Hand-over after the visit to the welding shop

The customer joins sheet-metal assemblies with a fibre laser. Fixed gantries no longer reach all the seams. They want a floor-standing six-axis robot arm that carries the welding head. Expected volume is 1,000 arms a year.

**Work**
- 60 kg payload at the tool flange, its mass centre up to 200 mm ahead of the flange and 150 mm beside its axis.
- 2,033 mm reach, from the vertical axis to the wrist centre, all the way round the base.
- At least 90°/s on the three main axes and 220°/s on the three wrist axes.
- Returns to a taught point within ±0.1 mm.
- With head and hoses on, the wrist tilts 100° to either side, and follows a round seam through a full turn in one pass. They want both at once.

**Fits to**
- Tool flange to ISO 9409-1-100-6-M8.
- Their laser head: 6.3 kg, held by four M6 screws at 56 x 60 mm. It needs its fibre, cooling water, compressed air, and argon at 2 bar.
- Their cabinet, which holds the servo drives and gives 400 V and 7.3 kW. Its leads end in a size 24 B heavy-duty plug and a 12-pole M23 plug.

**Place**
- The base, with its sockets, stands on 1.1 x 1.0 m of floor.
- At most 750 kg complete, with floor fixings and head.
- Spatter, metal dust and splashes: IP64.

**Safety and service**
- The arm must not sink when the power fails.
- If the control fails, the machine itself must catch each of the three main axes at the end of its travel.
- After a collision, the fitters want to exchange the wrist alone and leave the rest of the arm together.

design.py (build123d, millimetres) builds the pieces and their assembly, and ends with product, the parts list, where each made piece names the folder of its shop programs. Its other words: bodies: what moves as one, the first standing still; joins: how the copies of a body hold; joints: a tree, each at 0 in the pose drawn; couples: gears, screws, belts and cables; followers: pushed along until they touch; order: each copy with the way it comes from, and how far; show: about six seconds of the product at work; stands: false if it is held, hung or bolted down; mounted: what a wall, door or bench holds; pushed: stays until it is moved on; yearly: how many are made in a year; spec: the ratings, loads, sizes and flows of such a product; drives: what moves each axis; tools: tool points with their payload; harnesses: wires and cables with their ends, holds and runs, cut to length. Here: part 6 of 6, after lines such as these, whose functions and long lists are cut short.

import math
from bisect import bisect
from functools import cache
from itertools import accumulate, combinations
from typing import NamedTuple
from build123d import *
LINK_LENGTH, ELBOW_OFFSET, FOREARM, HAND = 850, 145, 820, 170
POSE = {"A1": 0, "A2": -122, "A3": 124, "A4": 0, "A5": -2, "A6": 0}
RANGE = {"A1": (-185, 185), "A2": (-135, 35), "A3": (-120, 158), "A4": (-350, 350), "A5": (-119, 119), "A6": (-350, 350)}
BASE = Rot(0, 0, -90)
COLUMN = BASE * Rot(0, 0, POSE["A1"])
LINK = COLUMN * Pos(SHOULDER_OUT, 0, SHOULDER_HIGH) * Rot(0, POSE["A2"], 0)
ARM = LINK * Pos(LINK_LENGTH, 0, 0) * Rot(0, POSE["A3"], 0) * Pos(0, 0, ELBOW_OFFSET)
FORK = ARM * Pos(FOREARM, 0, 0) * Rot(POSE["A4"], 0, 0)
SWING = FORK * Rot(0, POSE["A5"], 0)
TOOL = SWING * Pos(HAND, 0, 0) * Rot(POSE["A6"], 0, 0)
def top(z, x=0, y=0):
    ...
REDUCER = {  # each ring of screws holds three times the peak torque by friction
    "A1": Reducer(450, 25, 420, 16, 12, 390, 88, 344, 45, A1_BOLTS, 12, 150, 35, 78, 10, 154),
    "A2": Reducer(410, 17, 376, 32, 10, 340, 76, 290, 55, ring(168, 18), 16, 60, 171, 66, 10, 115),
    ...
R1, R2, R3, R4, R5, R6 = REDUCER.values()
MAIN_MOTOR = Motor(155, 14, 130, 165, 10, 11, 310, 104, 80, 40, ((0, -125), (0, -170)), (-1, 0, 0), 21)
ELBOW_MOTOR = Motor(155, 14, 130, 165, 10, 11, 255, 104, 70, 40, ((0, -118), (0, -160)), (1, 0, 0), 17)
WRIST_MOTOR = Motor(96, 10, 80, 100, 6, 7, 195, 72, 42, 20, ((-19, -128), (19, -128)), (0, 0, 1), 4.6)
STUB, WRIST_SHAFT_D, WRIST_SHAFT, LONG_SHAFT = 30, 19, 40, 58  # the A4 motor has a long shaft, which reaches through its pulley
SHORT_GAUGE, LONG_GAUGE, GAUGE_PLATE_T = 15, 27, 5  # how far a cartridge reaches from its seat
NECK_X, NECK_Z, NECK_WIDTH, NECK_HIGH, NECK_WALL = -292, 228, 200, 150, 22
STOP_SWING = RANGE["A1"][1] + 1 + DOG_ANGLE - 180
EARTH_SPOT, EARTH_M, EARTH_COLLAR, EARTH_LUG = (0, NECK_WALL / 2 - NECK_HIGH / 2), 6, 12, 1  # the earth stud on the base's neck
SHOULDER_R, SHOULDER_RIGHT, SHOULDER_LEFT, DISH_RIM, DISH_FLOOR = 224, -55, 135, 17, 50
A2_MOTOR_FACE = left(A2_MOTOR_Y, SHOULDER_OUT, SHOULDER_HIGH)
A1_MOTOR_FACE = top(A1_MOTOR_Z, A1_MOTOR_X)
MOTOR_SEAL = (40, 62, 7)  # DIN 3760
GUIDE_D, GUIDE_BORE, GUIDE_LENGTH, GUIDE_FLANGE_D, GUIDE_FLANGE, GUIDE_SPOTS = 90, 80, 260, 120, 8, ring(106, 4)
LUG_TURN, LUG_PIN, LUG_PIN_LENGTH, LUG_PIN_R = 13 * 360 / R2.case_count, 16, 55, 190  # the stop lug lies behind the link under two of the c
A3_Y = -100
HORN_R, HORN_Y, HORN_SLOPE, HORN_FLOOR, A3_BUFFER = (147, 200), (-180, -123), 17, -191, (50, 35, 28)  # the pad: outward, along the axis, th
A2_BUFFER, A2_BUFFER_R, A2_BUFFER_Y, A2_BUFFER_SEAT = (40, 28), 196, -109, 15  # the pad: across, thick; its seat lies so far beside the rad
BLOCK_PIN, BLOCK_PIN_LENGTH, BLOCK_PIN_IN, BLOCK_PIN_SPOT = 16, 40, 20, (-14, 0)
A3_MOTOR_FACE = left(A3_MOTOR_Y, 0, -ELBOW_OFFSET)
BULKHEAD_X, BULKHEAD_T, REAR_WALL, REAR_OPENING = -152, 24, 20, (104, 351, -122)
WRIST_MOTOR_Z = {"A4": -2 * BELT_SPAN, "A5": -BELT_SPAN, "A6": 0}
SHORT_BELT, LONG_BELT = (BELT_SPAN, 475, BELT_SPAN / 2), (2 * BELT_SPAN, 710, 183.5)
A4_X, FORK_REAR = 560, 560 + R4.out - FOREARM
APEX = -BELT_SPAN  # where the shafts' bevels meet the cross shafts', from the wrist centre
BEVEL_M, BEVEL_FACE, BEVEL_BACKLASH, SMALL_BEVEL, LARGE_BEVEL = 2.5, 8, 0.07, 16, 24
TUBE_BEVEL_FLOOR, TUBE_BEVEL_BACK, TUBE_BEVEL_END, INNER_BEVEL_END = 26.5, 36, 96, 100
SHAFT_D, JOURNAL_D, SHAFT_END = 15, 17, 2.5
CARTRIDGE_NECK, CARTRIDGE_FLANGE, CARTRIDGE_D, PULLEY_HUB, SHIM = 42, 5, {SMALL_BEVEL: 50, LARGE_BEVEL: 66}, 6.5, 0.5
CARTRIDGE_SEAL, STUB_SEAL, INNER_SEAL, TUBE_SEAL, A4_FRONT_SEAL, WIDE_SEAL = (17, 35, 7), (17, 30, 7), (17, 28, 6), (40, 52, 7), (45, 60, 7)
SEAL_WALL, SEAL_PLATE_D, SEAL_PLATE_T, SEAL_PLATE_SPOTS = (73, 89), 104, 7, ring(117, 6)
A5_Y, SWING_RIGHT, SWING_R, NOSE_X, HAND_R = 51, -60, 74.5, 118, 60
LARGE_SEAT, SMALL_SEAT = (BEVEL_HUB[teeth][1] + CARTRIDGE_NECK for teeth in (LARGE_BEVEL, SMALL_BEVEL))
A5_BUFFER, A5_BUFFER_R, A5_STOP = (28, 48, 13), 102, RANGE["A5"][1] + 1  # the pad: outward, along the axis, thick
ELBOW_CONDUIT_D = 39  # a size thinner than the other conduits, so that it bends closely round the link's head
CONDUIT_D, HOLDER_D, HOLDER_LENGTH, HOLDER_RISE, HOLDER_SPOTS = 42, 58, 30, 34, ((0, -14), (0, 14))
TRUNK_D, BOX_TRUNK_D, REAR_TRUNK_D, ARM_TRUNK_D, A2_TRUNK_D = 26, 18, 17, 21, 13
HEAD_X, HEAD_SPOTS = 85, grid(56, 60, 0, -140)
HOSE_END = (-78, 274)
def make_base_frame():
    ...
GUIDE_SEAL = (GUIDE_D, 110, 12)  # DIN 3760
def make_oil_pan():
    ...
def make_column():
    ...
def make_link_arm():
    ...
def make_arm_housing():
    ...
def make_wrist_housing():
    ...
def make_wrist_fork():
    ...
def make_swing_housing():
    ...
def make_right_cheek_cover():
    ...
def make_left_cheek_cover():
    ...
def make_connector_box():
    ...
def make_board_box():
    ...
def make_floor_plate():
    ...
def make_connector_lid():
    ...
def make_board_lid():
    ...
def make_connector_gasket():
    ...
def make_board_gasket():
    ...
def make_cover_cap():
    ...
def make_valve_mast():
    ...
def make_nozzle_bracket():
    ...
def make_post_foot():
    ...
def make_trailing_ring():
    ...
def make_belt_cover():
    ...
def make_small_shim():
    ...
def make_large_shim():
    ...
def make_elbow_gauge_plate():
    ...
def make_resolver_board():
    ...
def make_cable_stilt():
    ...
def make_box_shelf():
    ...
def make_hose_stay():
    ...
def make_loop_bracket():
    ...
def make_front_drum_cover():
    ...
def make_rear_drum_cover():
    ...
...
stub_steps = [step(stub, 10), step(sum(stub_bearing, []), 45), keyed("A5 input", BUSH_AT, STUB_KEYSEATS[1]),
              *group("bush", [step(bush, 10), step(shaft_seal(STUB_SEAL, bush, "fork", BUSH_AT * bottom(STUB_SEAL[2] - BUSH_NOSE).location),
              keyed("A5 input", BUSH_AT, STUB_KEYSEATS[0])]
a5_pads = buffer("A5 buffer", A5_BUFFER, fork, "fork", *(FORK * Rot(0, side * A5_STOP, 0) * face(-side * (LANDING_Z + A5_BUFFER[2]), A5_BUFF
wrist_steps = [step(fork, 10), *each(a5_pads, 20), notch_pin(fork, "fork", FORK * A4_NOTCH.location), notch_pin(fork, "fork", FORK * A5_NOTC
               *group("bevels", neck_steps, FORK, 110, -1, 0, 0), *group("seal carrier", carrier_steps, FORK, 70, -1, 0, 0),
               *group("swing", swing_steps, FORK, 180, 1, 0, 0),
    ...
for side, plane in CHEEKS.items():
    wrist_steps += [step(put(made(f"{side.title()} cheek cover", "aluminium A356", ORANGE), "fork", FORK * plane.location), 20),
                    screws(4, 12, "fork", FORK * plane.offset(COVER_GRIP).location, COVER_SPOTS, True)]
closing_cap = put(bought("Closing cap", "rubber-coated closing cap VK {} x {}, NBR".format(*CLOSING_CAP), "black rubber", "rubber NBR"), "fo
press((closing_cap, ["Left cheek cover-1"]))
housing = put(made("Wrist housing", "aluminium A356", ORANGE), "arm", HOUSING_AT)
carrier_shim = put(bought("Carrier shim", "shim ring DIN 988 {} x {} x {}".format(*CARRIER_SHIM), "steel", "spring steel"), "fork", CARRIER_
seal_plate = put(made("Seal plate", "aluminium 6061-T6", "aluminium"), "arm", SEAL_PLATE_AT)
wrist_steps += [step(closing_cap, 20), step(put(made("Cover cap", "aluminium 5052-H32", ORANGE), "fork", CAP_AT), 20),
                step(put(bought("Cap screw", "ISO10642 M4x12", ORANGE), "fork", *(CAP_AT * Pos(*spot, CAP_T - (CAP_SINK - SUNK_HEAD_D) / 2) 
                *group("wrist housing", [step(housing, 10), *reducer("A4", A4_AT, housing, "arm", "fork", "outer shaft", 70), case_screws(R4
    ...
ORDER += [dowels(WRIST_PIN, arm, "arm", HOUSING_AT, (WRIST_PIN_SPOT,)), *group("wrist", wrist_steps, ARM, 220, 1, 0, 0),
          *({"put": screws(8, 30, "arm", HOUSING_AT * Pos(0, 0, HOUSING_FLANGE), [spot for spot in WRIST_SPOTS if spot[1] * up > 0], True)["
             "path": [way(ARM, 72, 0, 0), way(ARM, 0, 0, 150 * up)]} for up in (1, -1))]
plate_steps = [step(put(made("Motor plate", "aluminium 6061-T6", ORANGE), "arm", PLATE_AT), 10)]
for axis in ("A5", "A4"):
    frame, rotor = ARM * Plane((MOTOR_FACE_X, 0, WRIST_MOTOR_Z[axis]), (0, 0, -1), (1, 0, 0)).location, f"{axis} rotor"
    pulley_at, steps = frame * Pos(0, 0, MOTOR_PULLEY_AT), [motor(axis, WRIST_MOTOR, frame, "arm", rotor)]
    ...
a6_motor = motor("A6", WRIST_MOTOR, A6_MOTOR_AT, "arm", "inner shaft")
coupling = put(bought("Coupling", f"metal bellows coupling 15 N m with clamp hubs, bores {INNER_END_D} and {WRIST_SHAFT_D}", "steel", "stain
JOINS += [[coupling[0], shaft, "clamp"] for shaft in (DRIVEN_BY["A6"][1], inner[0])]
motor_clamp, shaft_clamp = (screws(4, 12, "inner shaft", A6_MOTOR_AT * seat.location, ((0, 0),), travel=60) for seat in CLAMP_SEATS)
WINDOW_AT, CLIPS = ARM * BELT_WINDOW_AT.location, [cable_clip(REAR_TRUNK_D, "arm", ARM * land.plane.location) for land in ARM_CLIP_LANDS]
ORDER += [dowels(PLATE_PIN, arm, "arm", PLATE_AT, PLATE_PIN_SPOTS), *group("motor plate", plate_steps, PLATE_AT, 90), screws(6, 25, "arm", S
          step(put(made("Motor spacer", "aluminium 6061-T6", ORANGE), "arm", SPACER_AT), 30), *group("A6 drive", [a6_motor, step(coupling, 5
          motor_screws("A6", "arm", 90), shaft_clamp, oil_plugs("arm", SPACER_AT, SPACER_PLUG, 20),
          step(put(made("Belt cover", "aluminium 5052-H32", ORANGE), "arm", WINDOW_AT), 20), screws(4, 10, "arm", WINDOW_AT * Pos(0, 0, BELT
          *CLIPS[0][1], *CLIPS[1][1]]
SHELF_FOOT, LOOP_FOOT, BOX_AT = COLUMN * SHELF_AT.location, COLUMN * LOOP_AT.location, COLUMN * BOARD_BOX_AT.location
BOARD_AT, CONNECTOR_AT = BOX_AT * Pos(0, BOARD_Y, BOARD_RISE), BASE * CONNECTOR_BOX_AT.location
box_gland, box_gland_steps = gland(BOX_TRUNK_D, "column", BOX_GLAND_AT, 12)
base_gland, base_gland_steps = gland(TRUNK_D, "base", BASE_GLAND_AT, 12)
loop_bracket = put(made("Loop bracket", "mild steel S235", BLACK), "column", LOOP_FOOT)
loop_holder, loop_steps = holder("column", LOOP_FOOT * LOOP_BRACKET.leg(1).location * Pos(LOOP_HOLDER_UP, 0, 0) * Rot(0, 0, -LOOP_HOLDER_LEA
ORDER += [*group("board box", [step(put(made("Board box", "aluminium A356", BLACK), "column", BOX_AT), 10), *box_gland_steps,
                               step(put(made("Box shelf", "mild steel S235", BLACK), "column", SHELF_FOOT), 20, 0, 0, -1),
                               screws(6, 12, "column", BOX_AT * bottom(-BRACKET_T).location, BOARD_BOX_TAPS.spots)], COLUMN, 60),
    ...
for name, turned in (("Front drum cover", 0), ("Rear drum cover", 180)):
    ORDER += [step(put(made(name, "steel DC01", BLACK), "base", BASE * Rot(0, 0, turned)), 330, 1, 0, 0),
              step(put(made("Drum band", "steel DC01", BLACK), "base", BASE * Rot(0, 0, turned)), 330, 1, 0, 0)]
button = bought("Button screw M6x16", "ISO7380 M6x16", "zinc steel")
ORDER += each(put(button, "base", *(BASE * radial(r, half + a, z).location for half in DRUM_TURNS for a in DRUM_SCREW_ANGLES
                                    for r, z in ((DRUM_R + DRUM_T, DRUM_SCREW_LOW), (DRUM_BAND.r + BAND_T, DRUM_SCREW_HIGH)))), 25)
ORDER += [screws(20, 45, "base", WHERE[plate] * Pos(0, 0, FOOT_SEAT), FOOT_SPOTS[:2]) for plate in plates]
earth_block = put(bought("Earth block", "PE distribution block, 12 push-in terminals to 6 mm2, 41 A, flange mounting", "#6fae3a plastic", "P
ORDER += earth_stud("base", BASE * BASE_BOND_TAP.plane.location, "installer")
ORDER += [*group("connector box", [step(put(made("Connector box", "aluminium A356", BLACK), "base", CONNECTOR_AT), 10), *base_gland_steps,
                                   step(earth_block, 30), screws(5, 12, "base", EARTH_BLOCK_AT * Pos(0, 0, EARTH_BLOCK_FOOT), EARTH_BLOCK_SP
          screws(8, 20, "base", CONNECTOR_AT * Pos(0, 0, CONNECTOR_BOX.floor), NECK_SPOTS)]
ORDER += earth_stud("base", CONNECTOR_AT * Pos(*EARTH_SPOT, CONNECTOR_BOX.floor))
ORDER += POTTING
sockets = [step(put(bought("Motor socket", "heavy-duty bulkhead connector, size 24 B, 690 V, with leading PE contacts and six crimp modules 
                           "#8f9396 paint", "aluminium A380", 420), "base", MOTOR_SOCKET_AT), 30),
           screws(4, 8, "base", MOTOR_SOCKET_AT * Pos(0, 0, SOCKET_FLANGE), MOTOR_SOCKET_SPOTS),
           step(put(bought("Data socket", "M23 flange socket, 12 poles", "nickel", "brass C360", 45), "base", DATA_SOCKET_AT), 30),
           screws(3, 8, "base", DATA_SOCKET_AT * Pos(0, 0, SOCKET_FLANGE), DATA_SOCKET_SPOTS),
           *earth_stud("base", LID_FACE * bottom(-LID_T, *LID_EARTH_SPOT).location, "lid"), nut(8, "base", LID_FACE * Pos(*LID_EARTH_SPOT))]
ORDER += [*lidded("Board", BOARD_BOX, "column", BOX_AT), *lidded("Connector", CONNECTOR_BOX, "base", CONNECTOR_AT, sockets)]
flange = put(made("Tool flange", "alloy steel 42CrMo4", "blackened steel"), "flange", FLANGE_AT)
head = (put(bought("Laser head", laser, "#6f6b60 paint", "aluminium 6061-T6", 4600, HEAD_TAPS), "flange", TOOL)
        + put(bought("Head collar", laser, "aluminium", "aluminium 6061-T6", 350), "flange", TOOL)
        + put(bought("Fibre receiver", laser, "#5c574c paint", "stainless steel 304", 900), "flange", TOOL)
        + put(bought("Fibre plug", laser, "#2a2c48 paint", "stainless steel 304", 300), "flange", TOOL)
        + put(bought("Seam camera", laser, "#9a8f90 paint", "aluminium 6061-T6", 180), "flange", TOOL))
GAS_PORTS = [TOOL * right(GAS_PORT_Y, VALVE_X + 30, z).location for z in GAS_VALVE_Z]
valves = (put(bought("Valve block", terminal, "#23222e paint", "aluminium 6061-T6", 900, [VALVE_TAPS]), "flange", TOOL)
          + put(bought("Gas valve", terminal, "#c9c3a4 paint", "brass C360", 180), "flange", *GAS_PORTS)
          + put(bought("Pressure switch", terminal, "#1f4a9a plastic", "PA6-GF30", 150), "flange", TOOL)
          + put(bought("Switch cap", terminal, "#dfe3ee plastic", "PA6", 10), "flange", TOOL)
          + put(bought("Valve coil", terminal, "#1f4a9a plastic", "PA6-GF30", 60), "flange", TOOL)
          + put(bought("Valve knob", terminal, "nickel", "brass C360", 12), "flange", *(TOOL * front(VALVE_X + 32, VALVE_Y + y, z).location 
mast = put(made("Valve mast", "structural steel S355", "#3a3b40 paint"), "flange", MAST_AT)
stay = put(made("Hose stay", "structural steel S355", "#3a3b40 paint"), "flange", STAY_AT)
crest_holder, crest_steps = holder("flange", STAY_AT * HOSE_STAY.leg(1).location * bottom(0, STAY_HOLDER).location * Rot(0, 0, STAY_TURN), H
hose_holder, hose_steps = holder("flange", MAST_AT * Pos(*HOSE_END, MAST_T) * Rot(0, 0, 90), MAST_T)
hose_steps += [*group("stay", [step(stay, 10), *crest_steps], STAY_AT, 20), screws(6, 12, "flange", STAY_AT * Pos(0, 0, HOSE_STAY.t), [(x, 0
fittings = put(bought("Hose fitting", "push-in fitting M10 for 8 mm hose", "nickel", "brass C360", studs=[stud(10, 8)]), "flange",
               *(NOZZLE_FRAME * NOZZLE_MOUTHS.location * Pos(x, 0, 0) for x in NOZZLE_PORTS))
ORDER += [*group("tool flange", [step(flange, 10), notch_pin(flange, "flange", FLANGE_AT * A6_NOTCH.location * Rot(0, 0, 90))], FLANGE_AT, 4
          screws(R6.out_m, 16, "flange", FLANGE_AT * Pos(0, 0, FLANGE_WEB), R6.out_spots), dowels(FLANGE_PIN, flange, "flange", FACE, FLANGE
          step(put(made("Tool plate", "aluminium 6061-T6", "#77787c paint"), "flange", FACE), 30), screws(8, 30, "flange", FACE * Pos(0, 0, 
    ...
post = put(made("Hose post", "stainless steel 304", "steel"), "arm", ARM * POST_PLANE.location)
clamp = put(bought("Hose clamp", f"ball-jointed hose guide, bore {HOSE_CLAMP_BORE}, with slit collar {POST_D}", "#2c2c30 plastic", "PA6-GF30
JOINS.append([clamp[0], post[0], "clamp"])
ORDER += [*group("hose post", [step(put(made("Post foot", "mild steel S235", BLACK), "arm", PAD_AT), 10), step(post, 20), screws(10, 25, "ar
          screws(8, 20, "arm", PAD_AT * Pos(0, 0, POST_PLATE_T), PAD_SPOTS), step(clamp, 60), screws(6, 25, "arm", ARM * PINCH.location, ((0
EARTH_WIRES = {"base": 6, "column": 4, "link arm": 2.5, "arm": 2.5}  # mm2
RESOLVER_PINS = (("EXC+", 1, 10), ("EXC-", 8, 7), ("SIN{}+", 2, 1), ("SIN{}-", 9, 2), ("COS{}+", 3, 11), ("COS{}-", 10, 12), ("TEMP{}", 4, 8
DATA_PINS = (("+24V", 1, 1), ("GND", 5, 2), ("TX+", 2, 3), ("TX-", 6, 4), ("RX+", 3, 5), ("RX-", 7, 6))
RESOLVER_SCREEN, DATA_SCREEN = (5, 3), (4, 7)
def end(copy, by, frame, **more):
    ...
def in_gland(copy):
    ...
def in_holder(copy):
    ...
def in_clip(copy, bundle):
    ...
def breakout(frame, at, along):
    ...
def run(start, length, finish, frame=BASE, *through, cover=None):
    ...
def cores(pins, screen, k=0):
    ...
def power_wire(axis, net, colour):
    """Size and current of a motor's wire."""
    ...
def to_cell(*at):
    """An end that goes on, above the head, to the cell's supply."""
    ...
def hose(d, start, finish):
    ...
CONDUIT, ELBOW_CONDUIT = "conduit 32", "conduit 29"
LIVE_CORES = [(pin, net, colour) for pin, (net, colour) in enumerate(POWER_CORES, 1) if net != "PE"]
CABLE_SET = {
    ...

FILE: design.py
    "holds": {"base gland": in_gland(base_gland), "top gland": in_gland(top_gland), "box gland": in_gland(box_gland), "loop holder": in_holder(loop_holder),
              "link foot": in_holder(link_holder), "arm right": in_gland(ARM_GLANDS[0][0]), "arm left": in_gland(ARM_GLANDS[1][0]),
              "column clip": in_clip(column_clip, A2_TRUNK_D), "front clip": in_clip(CLIPS[0][0], REAR_TRUNK_D), "rear clip": in_clip(CLIPS[1][0], REAR_TRUNK_D),
              "sockets": breakout(BASE, (-350, 0, NECK_Z), (1, 0, 0)), "column": breakout(COLUMN, (0, 0, 690), (0, 0, 1)), "motors": breakout(COLUMN, (25, 70, 800), (0, 1, 1)),
              "right": breakout(COLUMN, (-45, -120, 790), (0, -1, 0)), "board": breakout(BOX_AT, (0, 95, 62), (0, 1, 0)),
              "elbow": breakout(ARM, (195, 180, -40), (-1, 0, 0)), "wrist": breakout(ARM, (-190, 106, 2), (-1, 0, 0))},
    "runs": [run("sockets", 490, "X30", CONNECTOR_AT, (40, -35, 100), (115, -50, 100), (148, 10, 105), (95, 62, 110), (0, 60, 112), (-55, 20, 118), cover="ties"),
             run("sockets", 430, "X31", CONNECTOR_AT, (20, 30, 85), (75, 68, 55), (145, 30, 45), (125, -40, 50), (88, -12, 100)),
             run("sockets", 215, "earth block", CONNECTOR_AT, (-30, 0, 95), (-85, 0, 100), (-128, 0, 75), cover="ties"),
             run("earth block", 200, "base earth", CONNECTOR_AT, (-125, -35, 75), (-80, -62, 50)), run("X30", 135, "lid earth", WHERE[EARTHS["lid"][0]], (-38, 0, EARTH_COLLAR + 3)),
             run("sockets", 39, "base gland"),
             run("base gland", 925, "top gland", BASE, (-200, 0, 215), (-165, 0, 130), (-90, 0, 80), (-15, 0, 140), (0, 0, 300), (0, 0, 500), cover="braid"),
             run("top gland", 66, "column", cover="sleeve"), run("column", 145, "motors", cover="sleeve"), run("motors", 355, "column earth", COLUMN, (20, 110, 790), (-10, 140, 660), (-45, 150, 590)),
             run("motors", 225, "A1 power", COLUMN, (40, 130, 810), (10, 150, 765), (-30, 120, 747), cover="sleeve"),
             run("motors", 265, "A1 resolver", COLUMN, (35, 130, 840), (0, 140, 810), (-30, 118, 792)),
             run("motors", 300, "column clip", COLUMN, (50, 160, 880), (100, 210, 930), cover="sleeve"), run("column clip", 95, "A2 power", cover="sleeve"), run("column clip", 110, "A2 resolver"),
             run("column", 195, "right", COLUMN, (-15, -40, 770), cover="sleeve"),
             run("right", 305, "box gland", COLUMN, (-20, -180, 770), cover="sleeve"),
             run("box gland", 33, "board"), *(run("board", length, f"J{k}") for k, length in enumerate((120, 135, 105, 100, 130, 120, 125), 1)),
             run("right", 265, "loop holder", COLUMN, (-70, -220, 810), (-65, -280, 770), cover="sleeve"),
             run("loop holder", 900, "link foot", COLUMN, (30, -300, 615), (200, -350, 590), (400, -385, 640), (450, -380, 750), (370, -320, 850), cover=CONDUIT),
             run("link foot", 200, "link arm earth"),
             run("link foot", 1175, "arm right", LINK, (400, -250, 20), (600, -255, 50), (780, -310, 40), (835, -340, -20), (850, -352, -85), (835, -335, -145), (810, -275, -205), (790, -200, -248), cover=ELBOW_CONDUIT),
             run("arm right", 225, "arm left", cover="braid"), run("arm left", 100, "elbow", cover="sleeve"), run("elbow", 120, "A3 power", cover="sleeve"), run("elbow", 115, "A3 resolver"),
             run("elbow", 100, "arm earth"),
             run("elbow", 220, "front clip", ARM, (120, 150, 20), cover="sleeve"), run("front clip", 175, "rear clip", cover="sleeve"), run("rear clip", 40, "wrist", cover="sleeve"),
             run("wrist", 140, "A6 power", cover="sleeve"), run("wrist", 140, "A6 resolver"),

             *(run("wrist", length, f"{axis} {word}", ARM, (-235, 135, -45), (-185, 135 + 8 * k, WRIST_MOTOR_Z[axis] + 45), (-215, 100, WRIST_MOTOR_Z[axis] + 19 - 38 * k), cover=cover)
               for axis, lengths in (("A4", (360, 390)), ("A5", (255, 225))) for k, (word, cover, length) in enumerate(zip(("power", "resolver"), ("sleeve", None), lengths)))],
    "wires": [*([f"{axis} {net}", f"X30.{module}{k}", f"{axis} power.{pin}", *power_wire(axis, net, colour)]
                for module, axis in zip("abcdef", POSE) for k, (pin, net, colour) in enumerate(LIVE_CORES, 1)),
              ["PE", "X30.PE1", "earth block.12", "6 mm2 green-yellow flex 600 V", 0], ["PE", "X30.PE2", "lid earth.1", "4 mm2 green-yellow flex 600 V", 0],
              *(["PE", f"earth block.{pin}", f"{name} earth.1", f"{mm2} mm2 green-yellow flex 600 V", 0] for pin, (name, mm2) in enumerate(EARTH_WIRES.items(), 1)),
              *(["PE", f"earth block.{pin}", f"{axis} power.3", *power_wire(axis, "PE", "green-yellow")] for pin, axis in enumerate(POSE, len(EARTH_WIRES) + 1))],
    "cables": [{"kind": "3x2x0.25 screened twisted-pair robot cable", "d": 5.8, "from": "J7", "to": "X31", "cores": cores(DATA_PINS, DATA_SCREEN)},
               *({"kind": "4x2x0.14 screened twisted-pair robot cable", "d": 5.6, "from": f"J{k}", "to": f"A{k} resolver", "cores": cores(RESOLVER_PINS, RESOLVER_SCREEN, k)} for k in range(1, 7))]}
NOZZLE_HOSES = [{"name": f"Nozzle hose {k + 1}",
                 "ends": {"valve": end(f"Gas valve-{k + 1}", "fitting", GAS_PORTS[k]), "nozzle": end(fittings[k], "fitting", WHERE[fittings[k]] * Pos(0, 0, FITTING_HIGH))},
                 "runs": [run("valve", length, "nozzle", TOOL, *through)], "cables": [hose(8, "valve", "nozzle")]}
                for k, (length, *through) in enumerate(((435, (56, -215, 45), (60, -242, -10), (70, -225, -97), (80, -156, -207)),
                                                        (720, (56, -274, 95), (56, -350, 37), (60, -378, -43), (65, -345, -137), (75, -232, -184), (85, -126, -230))))]
CROSS_JET_HOSE = {"name": "Cross-jet hose",
                  "ends": {"valve": end("Valve block-1", "fitting", TOOL * AIR_OUTLET.location), "jet": end("Laser head-1", "fitting", TOOL * CROSS_JET_PORT.offset(NIPPLE_HIGH).location)},
                  "runs": [run("valve", 600, "jet", TOOL, (45, -70, 110), (70, -66, 40), (82, -60, -60))], "cables": [hose(8, "valve", "jet")]}
FIBRE = {"name": "Laser fibre",
         "ends": {"head": end("Fibre plug-1", "lead", TOOL * top(FIBRE_TOP, HEAD_X).location), "source": to_cell(HEAD_X, 157, 530)},
         "runs": [run("head", 315, "source", TOOL, (HEAD_X, 15, 377), (HEAD_X, 66, 462), cover="yellow sleeve")], "cables": [{"kind": "fibre", "d": 10, "from": "head", "to": "source"}]}
WATER_HOSES = {"name": "Cooling hoses",
               "ends": {**{name: end("Fibre receiver-1", "fitting", TOOL * port.offset(NIPPLE_HIGH).location) for name, port in zip(("in", "out"), WATER_PORTS)},
                        "chiller": to_cell(HEAD_X + 16, 175, 512)},
               "holds": {"fork": breakout(TOOL, (HEAD_X + 16, 12, 360), (0, 1, 4))},
               "runs": [run("in", 235, "fork", TOOL, (HEAD_X + 6, -30, 250)), run("out", 205, "fork", TOOL, (HEAD_X + 6, 26, 270)), run("fork", 235, "chiller", TOOL, (HEAD_X + 16, 72, 450))],
               "cables": [hose(6, "chiller", "in"), hose(6, "out", "chiller")]}
# The process hose stands in a large reserve loop and comes down through the guide over the elbow. It slides there, so the wrist draws on the loop for its full turns.
# Beyond the loop it goes on to the cell's service post. The loop hangs on the cell's balancer and follows the arm
# The ranges are the bare robot's; with this head and hose the cell's software keeps A5 from folding far while A4 or A6 is wound up.
LOOP_END, LOOP_OUT = (-1000, -510, 100), (2, -1, 5)
RESERVE_LOOP = [(-1020, -550, 290), (-1030, -540, 520), (-1020, -470, 740), (-990, -340, 860), (-930, -180, 870), (-830, -90, 760), (-700, -100, 550), (-560, -110, 340)]
DRESS_PACK = {
    "name": "Dress pack",
    "ends": {"cell": {"by": "open", "at": point(ARM, *LOOP_END), "out": way(ARM, *LOOP_OUT), "body": "arm"},
             "gas": end("Valve block-1", "fitting", TOOL * top(INLET_Z, *GAS_INLET).location), "air": end("Valve block-1", "fitting", TOOL * top(INLET_Z, *AIR_INLET).location),
             "valves": end("Valve block-1", "lead", TOOL * top(INLET_Z, *VALVE_LEAD).location),
             "camera": end("Seam camera-1", "lead", TOOL * top(CAMERA_TOP, HEAD_X, CAMERA_Y + 4).location)},
    "holds": {"crest": in_holder(crest_holder), "mast": in_holder(hose_holder), "head": breakout(TOOL, (VALVE_X + HOLDER_RISE, HOSE_END[0], HOSE_END[1] - 35), (0, 0, 1))},
    "runs": [run("cell", 3360, "crest", ARM, *RESERVE_LOOP, tuple(HOSE_CLAMP_PLANE.offset(50).origin), tuple(HOSE_CLAMP_PLANE.offset(-50).origin),
                 (-280, -65, 160), (-120, -60, 125), (80, -80, 122), (330, -120, 150), (560, -160, 205), (740, -178, 255), (860, -162, 310), cover=CONDUIT),
             run("crest", 177, "mast", TOOL, (5, -112, 370), (48, -86, 345), cover=CONDUIT),
             run("mast", 35, "head"), run("head", 85, "gas"), run("head", 84, "air"), run("head", 88, "valves"), run("head", 325, "camera", TOOL, (45, -40, 170), (35, 10, 130), (55, 65, 105), (80, 98, 70))],
    "cables": [hose(10, "cell", "gas"), hose(10, "cell", "air"), {"kind": "robot cable for the valves", "d": 6, "from": "cell", "to": "valves", "amps": 1},
               {"kind": "robot cable for the camera", "d": 4, "from": "cell", "to": "camera", "amps": 0.2}]}
HARNESSES = [CABLE_SET, *NOZZLE_HOSES, CROSS_JET_HOSE, FIBRE, WATER_HOSES, DRESS_PACK]


if __name__ == "__main__":
    assembly = Compound(children=[
        *[place * make_floor_plate() for place in PLACES["Floor plate"]],  # Floor plate
        *[place * make_anchor() for place in PLACES["Anchor"]],  # Anchor
        PLACES["Base frame"][0] * make_base_frame(),  # Base frame-1
        PLACES["Column"][0] * make_column(),  # Column-1
        PLACES["Trailing ring"][0] * make_trailing_ring(),  # Trailing ring-1
        PLACES["Trailing stop"][0] * make_trailing_stop(),  # Trailing stop-1
        PLACES["Screw M4x16"][0] * make_screw(4, 16),  # Screw M4x16-1
        *[place * make_dowel(8) for place in PLACES["Dowel 8"]],  # Dowel 8
        *[place * make_buffer(*A1_BUFFER) for place in PLACES["A1 buffer"]],  # A1 buffer
        *[place * make_stop_dog() for place in PLACES["Stop dog"]],  # Stop dog
        *[place * make_dowel(20, 45) for place in PLACES["Dowel 20x45"]],  # Dowel 20x45
        *[place * make_screw(12, 30) for place in PLACES["Screw M12x30"]],  # Screw M12x30
        PLACES["Oil pan"][0] * make_oil_pan(),  # Oil pan-1
        PLACES["Column cable gland"][0] * make_gland(TRUNK_D, GUIDE_FLANGE_D, GUIDE_SPOTS),  # Column cable gland-1
        *[place * make_screw(5, 25) for place in PLACES["Screw M5x25"]],  # Screw M5x25
        PLACES["A1 reducer case"][0] * make_reducer_case(R1),  # A1 reducer case-1
        PLACES["A1 reducer output"][0] * make_reducer_output(R1),  # A1 reducer output-1
        PLACES["A1 reducer input"][0] * make_reducer_input(R1),  # A1 reducer input-1
        PLACES["Dowel 10"][0] * make_dowel(R1.pin),  # Dowel 10-1
        *[place * make_diamond_pin(R1.pin) for place in PLACES["Diamond pin 10"]],  # Diamond pin 10
        PLACES["Diamond pin 8"][0] * make_diamond_pin(R3.pin),  # Diamond pin 8-1
        *[place * make_o_ring(R1.spigot) for place in PLACES["O-ring 385x3"]],  # O-ring 385x3
        *[place * make_screw(12, 45) for place in PLACES["Screw M12x45"]],  # Screw M12x45
        *[place * make_notch_pin() for place in PLACES["Notch pin"]],  # Notch pin
        PLACES["Centre gear"][0] * make_centre_gear(),  # Centre gear-1
        *[place * make_screw(8, 45) for place in PLACES["Screw M8x45"]],  # Screw M8x45
        *[place * make_screw(12, 160) for place in PLACES["Screw M12x160"]],  # Screw M12x160
        PLACES["Shaft seal 90x110x12"][0] * make_shaft_seal(*GUIDE_SEAL),  # Shaft seal 90x110x12-1
        *[place * make_screw(6, 25) for place in PLACES["Screw M6x25"]],  # Screw M6x25
        PLACES["Drain nipple"][0] * make_drain_nipple(),  # Drain nipple-1
        *[place * make_oil_plug() for place in PLACES["Oil plug"]],  # Oil plug
        PLACES["Guide tube"][0] * make_guide_tube(),  # Guide tube-1
        *[place * make_motor_case(MAIN_MOTOR) for place in PLACES["Main motor case"]],  # Main motor case
        *[place * make_motor_stator(MAIN_MOTOR) for place in PLACES["Main motor stator"]],  # Main motor stator
        *[place * make_motor_rotor(MAIN_MOTOR) for place in PLACES["Main motor rotor"]],  # Main motor rotor
        *[place * make_motor_brake(MAIN_MOTOR) for place in PLACES["Main motor brake"]],  # Main motor brake
        *[place * make_motor_resolver(MAIN_MOTOR) for place in PLACES["Main motor resolver"]],  # Main motor resolver
        *[place * make_motor_bearing(MAIN_MOTOR) for place in PLACES["Main motor bearing"]],  # Main motor bearing
        PLACES["A1 pinion"][0] * make_a1_pinion(),  # A1 pinion-1
        PLACES["Screw M8x100"][0] * make_screw(8, 100),  # Screw M8x100-1
        *[place * make_screw(10, 30) for place in PLACES["Screw M10x30"]],  # Screw M10x30
        PLACES["Long gauge cartridge"][0] * make_gauge_cartridge(LONG_GAUGE),  # Long gauge cartridge-1
        PLACES["A2 reducer case"][0] * make_reducer_case(R2),  # A2 reducer case-1
        PLACES["A2 reducer output"][0] * make_reducer_output(R2),  # A2 reducer output-1
        PLACES["A2 reducer input"][0] * make_reducer_input(R2),  # A2 reducer input-1
        PLACES["O-ring 335x3"][0] * make_o_ring(R2.spigot),  # O-ring 335x3-1
        PLACES["Dowel 16x55"][0] * make_dowel(LUG_PIN, LUG_PIN_LENGTH),  # Dowel 16x55-1
        *[place * make_screw(10, 35) for place in PLACES["Painted screw M10x35"]],  # Painted screw M10x35
        PLACES["Stop lug"][0] * make_stop_lug(),  # Stop lug-1
        *[place * make_round_buffer(*A2_BUFFER) for place in PLACES["Buffer"]],  # Buffer
        *[place * make_screw(10, 75) for place in PLACES["Screw M10x75"]],  # Screw M10x75
        PLACES["Small cable clip"][0] * make_cable_clip(A2_TRUNK_D),  # Small cable clip-1
        *[place * make_screw(6, 12) for place in PLACES["Screw M6x12"]],  # Screw M6x12
        PLACES["Shoulder gauge angle"][0] * make_shoulder_gauge_angle(),  # Shoulder gauge angle-1
        *[place * make_gauge_cartridge(SHORT_GAUGE) for place in PLACES["Gauge cartridge"]],  # Gauge cartridge
        *[place * make_screw(10, 40) for place in PLACES["Screw M10x40"]],  # Screw M10x40
        *[place * make_shaft_seal(*MOTOR_SEAL) for place in PLACES["Shaft seal 40x62x7"]],  # Shaft seal 40x62x7
        *[place * make_input_pinion() for place in PLACES["Input pinion"]],  # Input pinion
        *[place * make_screw(8, 130) for place in PLACES["Screw M8x130"]],  # Screw M8x130
        PLACES["Stand-off"][0] * make_stand_off(),  # Stand-off-1
        *[place * make_earth_stud() for place in PLACES["Earth stud"]],  # Earth stud
        *[place * make_nut(EARTH_M) for place in PLACES["Earth nut"]],  # Earth nut
        PLACES["Link arm"][0] * make_link_arm(),  # Link arm-1
        PLACES["Cable stilt"][0] * make_cable_stilt(),  # Cable stilt-1
        *[place * make_conduit_holder() for place in PLACES["Conduit holder"]],  # Conduit holder
        *[place * make_screw(6, 16) for place in PLACES["Screw M6x16"]],  # Screw M6x16
        PLACES["Stop block"][0] * make_stop_block(),  # Stop block-1
        PLACES["Dowel 16x40"][0] * make_dowel(BLOCK_PIN, BLOCK_PIN_LENGTH),  # Dowel 16x40-1
        *[place * make_buffer(*A3_BUFFER) for place in PLACES["A3 buffer"]],  # A3 buffer
        *[place * make_screw(16, 50) for place in PLACES["Screw M16x50"]],  # Screw M16x50
        PLACES["Arm housing"][0] * make_arm_housing(),  # Arm housing-1
        PLACES["Cable gland 39"][0] * make_gland(ELBOW_CONDUIT_D),  # Cable gland 39-1
        *[place * make_screw(5, 16) for place in PLACES["Screw M5x16"]],  # Screw M5x16
        PLACES["Cable gland 21"][0] * make_gland(ARM_TRUNK_D),  # Cable gland 21-1
        PLACES["A3 reducer case"][0] * make_reducer_case(R3),  # A3 reducer case-1
        PLACES["A3 reducer output"][0] * make_reducer_output(R3),  # A3 reducer output-1
        PLACES["A3 reducer input"][0] * make_reducer_input(R3),  # A3 reducer input-1
        PLACES["O-ring 223x3"][0] * make_o_ring(R3.spigot),  # O-ring 223x3-1
        PLACES["Elbow gauge plate"][0] * make_elbow_gauge_plate(),  # Elbow gauge plate-1
        *[place * make_screw(16, 45) for place in PLACES["Screw M16x45"]],  # Screw M16x45
        PLACES["Elbow motor case"][0] * make_motor_case(ELBOW_MOTOR),  # Elbow motor case-1
        PLACES["Elbow motor stator"][0] * make_motor_stator(ELBOW_MOTOR),  # Elbow motor stator-1
        PLACES["Elbow motor rotor"][0] * make_motor_rotor(ELBOW_MOTOR),  # Elbow motor rotor-1
        PLACES["Elbow motor brake"][0] * make_motor_brake(ELBOW_MOTOR),  # Elbow motor brake-1
        PLACES["Elbow motor resolver"][0] * make_motor_resolver(ELBOW_MOTOR),  # Elbow motor resolver-1
        *[place * make_motor_bearing(ELBOW_MOTOR) for place in PLACES["Elbow motor bearing"]],  # Elbow motor bearing
        PLACES["Outer shaft"][0] * make_outer_shaft(),  # Outer shaft-1

        PLACES["Middle shaft"][0] * make_middle_shaft(),  # Middle shaft-1
        PLACES["Inner shaft"][0] * make_inner_shaft(),  # Inner shaft-1
        PLACES["Bearing 6008 inner ring"][0] * make_bearing_ring("6008", False),  # Bearing 6008 inner ring-1
        PLACES["Open bearing 6008 inner ring"][0] * make_bearing_ring("6008", False),  # Open bearing 6008 inner ring-1
        PLACES["Bearing 6008 outer ring"][0] * make_bearing_ring("6008", True),  # Bearing 6008 outer ring-1
        PLACES["Open bearing 6008 outer ring"][0] * make_bearing_ring("6008", True),  # Open bearing 6008 outer ring-1
        PLACES["Bearing 6806 inner ring"][0] * make_bearing_ring("6806", False),  # Bearing 6806 inner ring-1
        PLACES["Bearing 6806 outer ring"][0] * make_bearing_ring("6806", True),  # Bearing 6806 outer ring-1
        *[place * make_bearing_ring("6802", False) for place in PLACES["Bearing 6802 inner ring"]],  # Bearing 6802 inner ring
        *[place * make_bearing_ring("6802", True) for place in PLACES["Bearing 6802 outer ring"]],  # Bearing 6802 outer ring
        PLACES["A4 tube pulley"][0] * make_a4_tube_pulley(),  # A4 tube pulley-1
        PLACES["A5 tube pulley"][0] * make_a5_tube_pulley(),  # A5 tube pulley-1
        *[place * make_washer(5) for place in PLACES["Washer M5"]],  # Washer M5
        *[place * make_screw(5, 12) for place in PLACES["Screw M5x12"]],  # Screw M5x12
        PLACES["Swing housing"][0] * make_swing_housing(),  # Swing housing-1
        PLACES["Bearing 6810 inner ring"][0] * make_bearing_ring("6810", False),  # Bearing 6810 inner ring-1
        PLACES["Bearing 6810 outer ring"][0] * make_bearing_ring("6810", True),  # Bearing 6810 outer ring-1
        *[place * make_small_bevel_gear() for place in PLACES["Small bevel gear"]],  # Small bevel gear
        *[place * make_small_cartridge() for place in PLACES["Small cartridge"]],  # Small cartridge
        *[place * make_bearing_ring("6003", False) for place in PLACES["Bearing 6003 inner ring"]],  # Bearing 6003 inner ring
        *[place * make_bearing_ring("6003", True) for place in PLACES["Bearing 6003 outer ring"]],  # Bearing 6003 outer ring
        *[place * make_circlip(17) for place in PLACES["Circlip 17"]],  # Circlip 17
        *[place * make_shaft_seal(*CARTRIDGE_SEAL) for place in PLACES["Shaft seal 17x35x7"]],  # Shaft seal 17x35x7
        *[place * make_key() for place in PLACES["Key 5x5x22"]],  # Key 5x5x22
        *[place * make_small_shim() for place in PLACES["Small shim"]],  # Small shim
        *[place * make_o_ring(CARTRIDGE_D[SMALL_BEVEL]) for place in PLACES["O-ring 47x2"]],  # O-ring 47x2
        PLACES["A6 reducer case"][0] * make_reducer_case(R6),  # A6 reducer case-1
        PLACES["A6 reducer output"][0] * make_reducer_output(R6),  # A6 reducer output-1
        PLACES["A6 reducer input"][0] * make_reducer_input(R6),  # A6 reducer input-1
        *[place * make_dowel(5) for place in PLACES["Dowel 5"]],  # Dowel 5
        PLACES["O-ring 93x2"][0] * make_o_ring(R6.spigot),  # O-ring 93x2-1
        *[place * make_screw(5, 20) for place in PLACES["Screw M5x20"]],  # Screw M5x20
        PLACES["A5 reducer case"][0] * make_reducer_case(R5),  # A5 reducer case-1
        PLACES["A5 reducer output"][0] * make_reducer_output(R5),  # A5 reducer output-1
        PLACES["A5 reducer input"][0] * make_reducer_input(R5),  # A5 reducer input-1
        *[place * make_o_ring(R4.spigot) for place in PLACES["O-ring 121x2"]],  # O-ring 121x2
        *[place * make_screw(6, 25) for place in PLACES["Painted screw M6x25"]],  # Painted screw M6x25
        *[place * make_large_gauge_angle() for place in PLACES["Large gauge angle"]],  # Large gauge angle
        *[place * make_screw(6, 30) for place in PLACES["Screw M6x30"]],  # Screw M6x30
        PLACES["Small gauge angle"][0] * make_small_gauge_angle(),  # Small gauge angle-1
        *[place * make_shaft_seal(*WIDE_SEAL) for place in PLACES["Shaft seal 50x62x7"]],  # Shaft seal 50x62x7
        PLACES["Tube bevel gear"][0] * make_tube_bevel_gear(),  # Tube bevel gear-1
        PLACES["Inner bevel gear"][0] * make_inner_bevel_gear(),  # Inner bevel gear-1
        PLACES["Bearing 6808 inner ring"][0] * make_bearing_ring("6808", False),  # Bearing 6808 inner ring-1
        PLACES["Bearing 6808 outer ring"][0] * make_bearing_ring("6808", True),  # Bearing 6808 outer ring-1
        PLACES["Bearing 6903 inner ring"][0] * make_bearing_ring("6903", False),  # Bearing 6903 inner ring-1
        PLACES["Bearing 6903 outer ring"][0] * make_bearing_ring("6903", True),  # Bearing 6903 outer ring-1
        PLACES["Bearing 6803 inner ring"][0] * make_bearing_ring("6803", False),  # Bearing 6803 inner ring-1
        PLACES["Bearing 6803 outer ring"][0] * make_bearing_ring("6803", True),  # Bearing 6803 outer ring-1
        PLACES["Circlip 40"][0] * make_circlip(40),  # Circlip 40-1
        PLACES["Shaft seal 17x28x6"][0] * make_shaft_seal(*INNER_SEAL),  # Shaft seal 17x28x6-1
        PLACES["Seal carrier"][0] * make_seal_carrier(),  # Seal carrier-1
        PLACES["Shaft seal 40x52x7"][0] * make_shaft_seal(*TUBE_SEAL),  # Shaft seal 40x52x7-1
        PLACES["Shaft seal 45x60x7"][0] * make_shaft_seal(*A4_FRONT_SEAL),  # Shaft seal 45x60x7-1
        PLACES["O-ring 65x2"][0] * make_o_ring(CARRIER_D),  # O-ring 65x2-1
        PLACES["Wrist fork"][0] * make_wrist_fork(),  # Wrist fork-1
        *[place * make_buffer(*A5_BUFFER) for place in PLACES["A5 buffer"]],  # A5 buffer
        PLACES["Pull dowel 5"][0] * make_pull_dowel(R5.pin),  # Pull dowel 5-1
        PLACES["Carrier shim"][0] * make_carrier_shim(),  # Carrier shim-1
        PLACES["Centring bush"][0] * make_centring_bush(),  # Centring bush-1
        PLACES["Stub shaft"][0] * make_stub_shaft(),  # Stub shaft-1
        PLACES["Bearing 6002 inner ring"][0] * make_bearing_ring("6002", False),  # Bearing 6002 inner ring-1
        PLACES["Bearing 6002 outer ring"][0] * make_bearing_ring("6002", True),  # Bearing 6002 outer ring-1
        PLACES["Shaft seal 17x30x7"][0] * make_shaft_seal(*STUB_SEAL),  # Shaft seal 17x30x7-1
        PLACES["Large bevel gear"][0] * make_large_bevel_gear(),  # Large bevel gear-1
        PLACES["Large cartridge"][0] * make_large_cartridge(),  # Large cartridge-1
        PLACES["Large shim"][0] * make_large_shim(),  # Large shim-1
        PLACES["O-ring 63x2"][0] * make_o_ring(CARTRIDGE_D[LARGE_BEVEL]),  # O-ring 63x2-1
        *[place * make_belt(SHORT_BELT) for place in PLACES["Belt 475"]],  # Belt 475
        *[place * make_belt_eccentric() for place in PLACES["Belt eccentric"]],  # Belt eccentric
        *[place * make_pulley(SHAFT_D, PULLEY_HUB) for place in PLACES["Pulley bore 15 hub 6.5"]],  # Pulley bore 15 hub 6.5
        *[place * make_circlip(15) for place in PLACES["Circlip 15"]],  # Circlip 15
        *[place * make_bearing_ring("63004", False) for place in PLACES["Bearing 63004 inner ring"]],  # Bearing 63004 inner ring
        *[place * make_bearing_ring("63004", True) for place in PLACES["Bearing 63004 outer ring"]],  # Bearing 63004 outer ring
        *[place * make_screw(5, 30) for place in PLACES["Screw M5x30"]],  # Screw M5x30
        PLACES["Left cheek cover"][0] * make_left_cheek_cover(),  # Left cheek cover-1
        *[place * make_screw(4, 12) for place in PLACES["Painted screw M4x12"]],  # Painted screw M4x12
        PLACES["Right cheek cover"][0] * make_right_cheek_cover(),  # Right cheek cover-1
        PLACES["Wrist housing"][0] * make_wrist_housing(),  # Wrist housing-1
        PLACES["Seal plate"][0] * make_seal_plate(),  # Seal plate-1
        PLACES["Cover cap"][0] * make_cover_cap(),  # Cover cap-1
        PLACES["Closing cap"][0] * make_closing_cap(),  # Closing cap-1
        *[place * make_cap_screw() for place in PLACES["Cap screw"]],  # Cap screw
        PLACES["A4 reducer case"][0] * make_reducer_case(R4),  # A4 reducer case-1
        PLACES["A4 reducer output"][0] * make_reducer_output(R4),  # A4 reducer output-1
        PLACES["A4 reducer input"][0] * make_reducer_input(R4),  # A4 reducer input-1
        *[place * make_screw(6, 70) for place in PLACES["Screw M6x70"]],  # Screw M6x70
        PLACES["O-ring 101x2"][0] * make_o_ring(SEAL_PLATE_D),  # O-ring 101x2-1
        *[place * make_screw(8, 30) for place in PLACES["Painted screw M8x30"]],  # Painted screw M8x30
        PLACES["Motor plate"][0] * make_motor_plate(),  # Motor plate-1
        *[place * make_motor_case(WRIST_MOTOR) for place in PLACES["Wrist motor case"]],  # Wrist motor case
        *[place * make_motor_stator(WRIST_MOTOR) for place in PLACES["Wrist motor stator"]],  # Wrist motor stator
        *[place * make_motor_rotor(WRIST_MOTOR) for place in PLACES["Wrist motor rotor"]],  # Wrist motor rotor
        *[place * make_motor_brake(WRIST_MOTOR) for place in PLACES["Wrist motor brake"]],  # Wrist motor brake
        *[place * make_motor_resolver(WRIST_MOTOR) for place in PLACES["Wrist motor resolver"]],  # Wrist motor resolver
        *[place * make_motor_bearing(WRIST_MOTOR) for place in PLACES["Wrist motor bearing"]],  # Wrist motor bearing
        PLACES["Pulley bore 19 hub 12"][0] * make_pulley(WRIST_SHAFT_D, MOTOR_HUB["A5"]),  # Pulley bore 19 hub 12-1
        *[place * make_set_screw(5, 6) for place in PLACES["Set screw M5x6"]],  # Set screw M5x6
        PLACES["A5 idler post"][0] * make_a5_idler_post(),  # A5 idler post-1
        *[place * make_set_screw(6, 35) for place in PLACES["Set screw M6x35"]],  # Set screw M6x35
        *[place * make_screw(6, 20) for place in PLACES["Screw M6x20"]],  # Screw M6x20
        *[place * make_washer(6) for place in PLACES["Washer M6"]],  # Washer M6
        *[place * make_nut(6) for place in PLACES["Nut M6"]],  # Nut M6
        PLACES["Wrist motor long rotor"][0] * make_motor_rotor(WRIST_MOTOR, LONG_SHAFT),  # Wrist motor long rotor-1
        PLACES["Pulley bore 19 hub 35"][0] * make_pulley(WRIST_SHAFT_D, MOTOR_HUB["A4"]),  # Pulley bore 19 hub 35-1
        PLACES["A4 idler post"][0] * make_a4_idler_post(),  # A4 idler post-1
        PLACES["Belt 710"][0] * make_belt(LONG_BELT),  # Belt 710-1
        PLACES["Coupling"][0] * make_coupling(),  # Coupling-1
        *[place * make_screw(4, 12) for place in PLACES["Screw M4x12"]],  # Screw M4x12
        *[place * make_cable_clip(REAR_TRUNK_D) for place in PLACES["Cable clip"]],  # Cable clip
        *[place * make_dowel(6) for place in PLACES["Dowel 6"]],  # Dowel 6
        PLACES["Motor spacer"][0] * make_motor_spacer(),  # Motor spacer-1
        *[place * make_screw(6, 90) for place in PLACES["Screw M6x90"]],  # Screw M6x90
        PLACES["Belt cover"][0] * make_belt_cover(),  # Belt cover-1
        *[place * make_screw(4, 10) for place in PLACES["Painted screw M4x10"]],  # Painted screw M4x10
        PLACES["Cable gland 18"][0] * make_gland(BOX_TRUNK_D),  # Cable gland 18-1
        PLACES["Cable gland 26"][0] * make_gland(TRUNK_D),  # Cable gland 26-1
        PLACES["Loop bracket"][0] * make_loop_bracket(),  # Loop bracket-1
        PLACES["Board box"][0] * make_board_box(),  # Board box-1
        PLACES["Box shelf"][0] * make_box_shelf(),  # Box shelf-1
        *[place * make_screw(8, 20) for place in PLACES["Screw M8x20"]],  # Screw M8x20
        PLACES["Resolver board"][0] * make_resolver_board(),  # Resolver board-1
        *[place * make_screw(3, 8) for place in PLACES["Screw M3x8"]],  # Screw M3x8
        PLACES["Front drum cover"][0] * make_front_drum_cover(),  # Front drum cover-1
        *[place * make_drum_band() for place in PLACES["Drum band"]],  # Drum band
        PLACES["Rear drum cover"][0] * make_rear_drum_cover(),  # Rear drum cover-1
        *[place * make_button_screw() for place in PLACES["Button screw M6x16"]],  # Button screw M6x16
        *[place * make_screw(20, 45) for place in PLACES["Screw M20x45"]],  # Screw M20x45
        PLACES["Connector box"][0] * make_connector_box(),  # Connector box-1
        PLACES["Earth block"][0] * make_earth_block(),  # Earth block-1
        *[place * make_potting(TRUNK_D) for place in PLACES["Potting 26"]],  # Potting 26
        PLACES["Potting 21"][0] * make_potting(ARM_TRUNK_D),  # Potting 21-1
        PLACES["Potting 18"][0] * make_potting(BOX_TRUNK_D),  # Potting 18-1
        PLACES["Motor socket"][0] * make_motor_socket(),  # Motor socket-1
        *[place * make_screw(4, 8) for place in PLACES["Screw M4x8"]],  # Screw M4x8
        PLACES["Data socket"][0] * make_data_socket(),  # Data socket-1
        PLACES["Nut M8"][0] * make_nut(8),  # Nut M8-1
        PLACES["Board lid"][0] * make_board_lid(),  # Board lid-1
        *[place * make_lid_ring() for place in PLACES["Lid ring"]],  # Lid ring
        PLACES["Board gasket"][0] * make_board_gasket(),  # Board gasket-1
        PLACES["Connector lid"][0] * make_connector_lid(),  # Connector lid-1
        PLACES["Connector gasket"][0] * make_connector_gasket(),  # Connector gasket-1
        PLACES["Tool flange"][0] * make_tool_flange(),  # Tool flange-1
        PLACES["Laser head"][0] * make_laser_head(),  # Laser head-1
        PLACES["Head collar"][0] * make_head_collar(),  # Head collar-1
        PLACES["Fibre receiver"][0] * make_fibre_receiver(),  # Fibre receiver-1
        PLACES["Fibre plug"][0] * make_fibre_plug(),  # Fibre plug-1
        PLACES["Seam camera"][0] * make_seam_camera(),  # Seam camera-1
        PLACES["Valve block"][0] * make_valve_block(),  # Valve block-1
        *[place * make_gas_valve() for place in PLACES["Gas valve"]],  # Gas valve
        PLACES["Pressure switch"][0] * make_pressure_switch(),  # Pressure switch-1
        PLACES["Switch cap"][0] * make_switch_cap(),  # Switch cap-1
        PLACES["Valve coil"][0] * make_valve_coil(),  # Valve coil-1
        *[place * make_valve_knob() for place in PLACES["Valve knob"]],  # Valve knob
        PLACES["Valve mast"][0] * make_valve_mast(),  # Valve mast-1
        PLACES["Hose stay"][0] * make_hose_stay(),  # Hose stay-1
        *[place * make_hose_fitting() for place in PLACES["Hose fitting"]],  # Hose fitting
        PLACES["Tool plate"][0] * make_tool_plate(),  # Tool plate-1
        *[place * make_screw(8, 30) for place in PLACES["Screw M8x30"]],  # Screw M8x30
        PLACES["Nozzle bracket"][0] * make_nozzle_bracket(),  # Nozzle bracket-1
        PLACES["Gas nozzle"][0] * make_gas_nozzle(),  # Gas nozzle-1
        PLACES["Hose post"][0] * make_hose_post(),  # Hose post-1

        PLACES["Hose clamp"][0] * make_hose_clamp(),  # Hose clamp-1
        PLACES["Post foot"][0] * make_post_foot(),  # Post foot-1
        PLACES["Screw M10x25"][0] * make_screw(10, 25),  # Screw M10x25-1
    ])


def hinge(name, on, moves, frame, axis, **more):
    return {"name": name, "type": "hinge", "on": on, "moves": moves, "at": point(frame, 0, 0, 0), "axis": way(frame, *axis), **more}


def axis_joint(name, on, moves, frame, axis):
    return hinge(name, on, moves, frame, axis, range=[end - POSE[name] for end in RANGE[name]])


def through_reducer(follower, axis, sense=1):
    return {"follows": follower, "drive": axis, "ratio": sense * REDUCER[axis].ratio, "between": [f"{axis} reducer input-1", f"{axis} reducer output-1"], "unit": True}


def through_bevels(follower, driver, ratio):
    return {"follows": follower, "drive": driver, "ratio": ratio, "between": BEVELS[follower] + BEVELS[driver]}


def through_belt(follower, driver, name):
    """A belt turns its other pulley, and its roller the other way round."""
    return [{"follows": follower, "drive": driver, "between": PULLEYS[follower] + PULLEYS[driver], "belt": BELTS[name][0]},
            {"follows": f"{name} roller", "drive": follower, "between": ROLLERS[name][1] + PULLEYS[follower], "belt": BELTS[name][0], "crossed": True}]


def drive(axis, rated, peak, speed, **more):
    return {"joint": axis, "by": DRIVEN_BY[axis], "rated": rated, "peak": peak, "speed": speed, "brake": True, **more}


def moves(*poses):
    return [{"move": dict(zip(POSE, pose[:6])), "seconds": pose[6]} for pose in poses]


X, Y, Z = (1, 0, 0), (0, 1, 0), (0, 0, 1)
product = {
    "name": "Six-axis laser welding robot",
    "yearly": 1000,
    "pieces": PIECES,
    "bodies": BODIES,
    "joins": JOINS,
    "joints": [
        axis_joint("A1", "base", "column", A1_AT, Z),
        axis_joint("A2", "column", "link arm", LINK * Pos(0, SHOULDER_RIGHT, 0), Y),
        axis_joint("A3", "link arm", "arm", ARM * Pos(0, A3_Y, -ELBOW_OFFSET), Y),
        axis_joint("A4", "arm", "fork", ARM * Pos(A4_X, 0, 0), X),
        axis_joint("A5", "fork", "swing", FORK, Y),
        axis_joint("A6", "swing", "flange", SWING * Pos(NOSE_X, 0, 0), X),
        hinge("trailing stop", "base", "trailing stop", A1_AT, Z, range=[-STOP_SWING, STOP_SWING]),
        hinge("A1 gear", "column", "A1 gear", GEAR_AT, Z),
        hinge("A1 rotor", "column", "A1 rotor", COLUMN * A1_MOTOR_FACE.location, Z),
        hinge("A2 rotor", "column", "A2 rotor", COLUMN * A2_MOTOR_FACE.location, Z),
        hinge("A3 rotor", "arm", "A3 rotor", ARM * A3_MOTOR_FACE.location, Z),
        hinge("outer shaft", "arm", "outer shaft", ARM * Pos(BULKHEAD_X, 0, 0), X),
        hinge("A4 rotor", "arm", "A4 rotor", MOTOR_AT["A4"][2], Z),
        hinge("A5 input", "swing", "A5 input", BUSH_AT, Z),
        hinge("A5 cross shaft", "fork", "A5 cross shaft", FORK * Pos(APEX, LARGE_SEAT, 0), Y),
        hinge("middle shaft", "fork", "middle shaft", FORK * Pos(APEX - TUBE_BEVEL_BACK, 0, 0), X),
        hinge("A5 rotor", "arm", "A5 rotor", MOTOR_AT["A5"][2], Z),
        hinge("A6 input", "swing", "A6 input", SWING * Pos(SMALL_SEAT, 0, 0), X),
        hinge("A6 idler", "swing", "A6 idler", FORK * Pos(0, -SMALL_SEAT, 0), Y),
        hinge("A6 cross shaft", "fork", "A6 cross shaft", FORK * Pos(APEX, -SMALL_SEAT, 0), Y),
        hinge("inner shaft", "fork", "inner shaft", FORK * Pos(APEX - TUBE_BEVEL_BACK, 0, 0), X),
        *(hinge(f"{name} roller", on, f"{name} roller", WHERE[ring[0]], Z) for name, (on, ring) in ROLLERS.items())],
    # In the wrist the shafts ride on A4, and A6's train passes over A5: the controller adds these turns to the motors', and the couples leave them out
    "couples": [
        through_reducer("A1 gear", "A1", -1),
        {"follows": "A1 rotor", "drive": "A1 gear", "ratio": -GEAR_TEETH.count / A1_PINION_TEETH.count, "between": ["A1 pinion-1", "Centre gear-1"]},
        through_reducer("A2 rotor", "A2"), through_reducer("A3 rotor", "A3", -1),
        through_reducer("outer shaft", "A4", -1), *through_belt("A4 rotor", "outer shaft", "A4 rear"),
        through_reducer("A5 input", "A5", -1), *through_belt("A5 cross shaft", "A5 input", "A5 cheek"), through_bevels("middle shaft", "A5 cross shaft", 1),
        *through_belt("A5 rotor", "middle shaft", "A5 rear"),
        through_reducer("A6 input", "A6", -1), through_bevels("A6 idler", "A6 input", 1), *through_belt("A6 cross shaft", "A6 idler", "A6 cheek"),
        through_bevels("inner shaft", "A6 cross shaft", -1)],
    "followers": [{"joint": "trailing stop", "between": [pad, column_dog], "pushed": True} for pad in a1_pads[2:]],
    # Motor times ratio times 0.7 to 0.85 for the gearing; A6 has its reducer's limits. The A6 motor turns with A5 as well as with A4
    "drives": [drive("A1", 2500, 6000, 128), drive("A2", 3200, 8000, 102), drive("A3", 1500, 3600, 128), drive("A4", 268, 600, 260),
               drive("A5", 268, 600, 245, **{"with": "A4"}), drive("A6", 122, 244, 322, **{"with": "A4"})],
    "tools": [{"on": flange[0], "at": point(TOOL, 0, 0, 0), "payload_kg": 60}],
    "order": ORDER,
    "harnesses": HARNESSES,
    "show": moves((-45, 40, -25, 0, -15, 0, 1.2), (-45, 85, -35, 0, -50, 0, 1), (-10, 80, -22, 0, -58, 0, 1.2), (35, 85, -35, 25, -50, -45, 1.4),
                  (35, 45, -40, -30, 20, 50, 1), (0, 0, 0, 0, 0, 0, 1.2)),
    "stands": False,
    "mounted": plates + anchors,
    "spec": {"grams": 635000 + 26000 + 14000,
             "volts": 400, "watts": 7300, "ip": 64, "mates": [[flange[0], "PCD 100"]],
             "flows": [{"of": "argon", "bar": 2, "in": point(WHERE[fitting], 0, 0, FITTING_HIGH - 2), "out": point(WHERE[fitting], 0, 0, -110), "bore": 4} for fitting in fittings]},
}
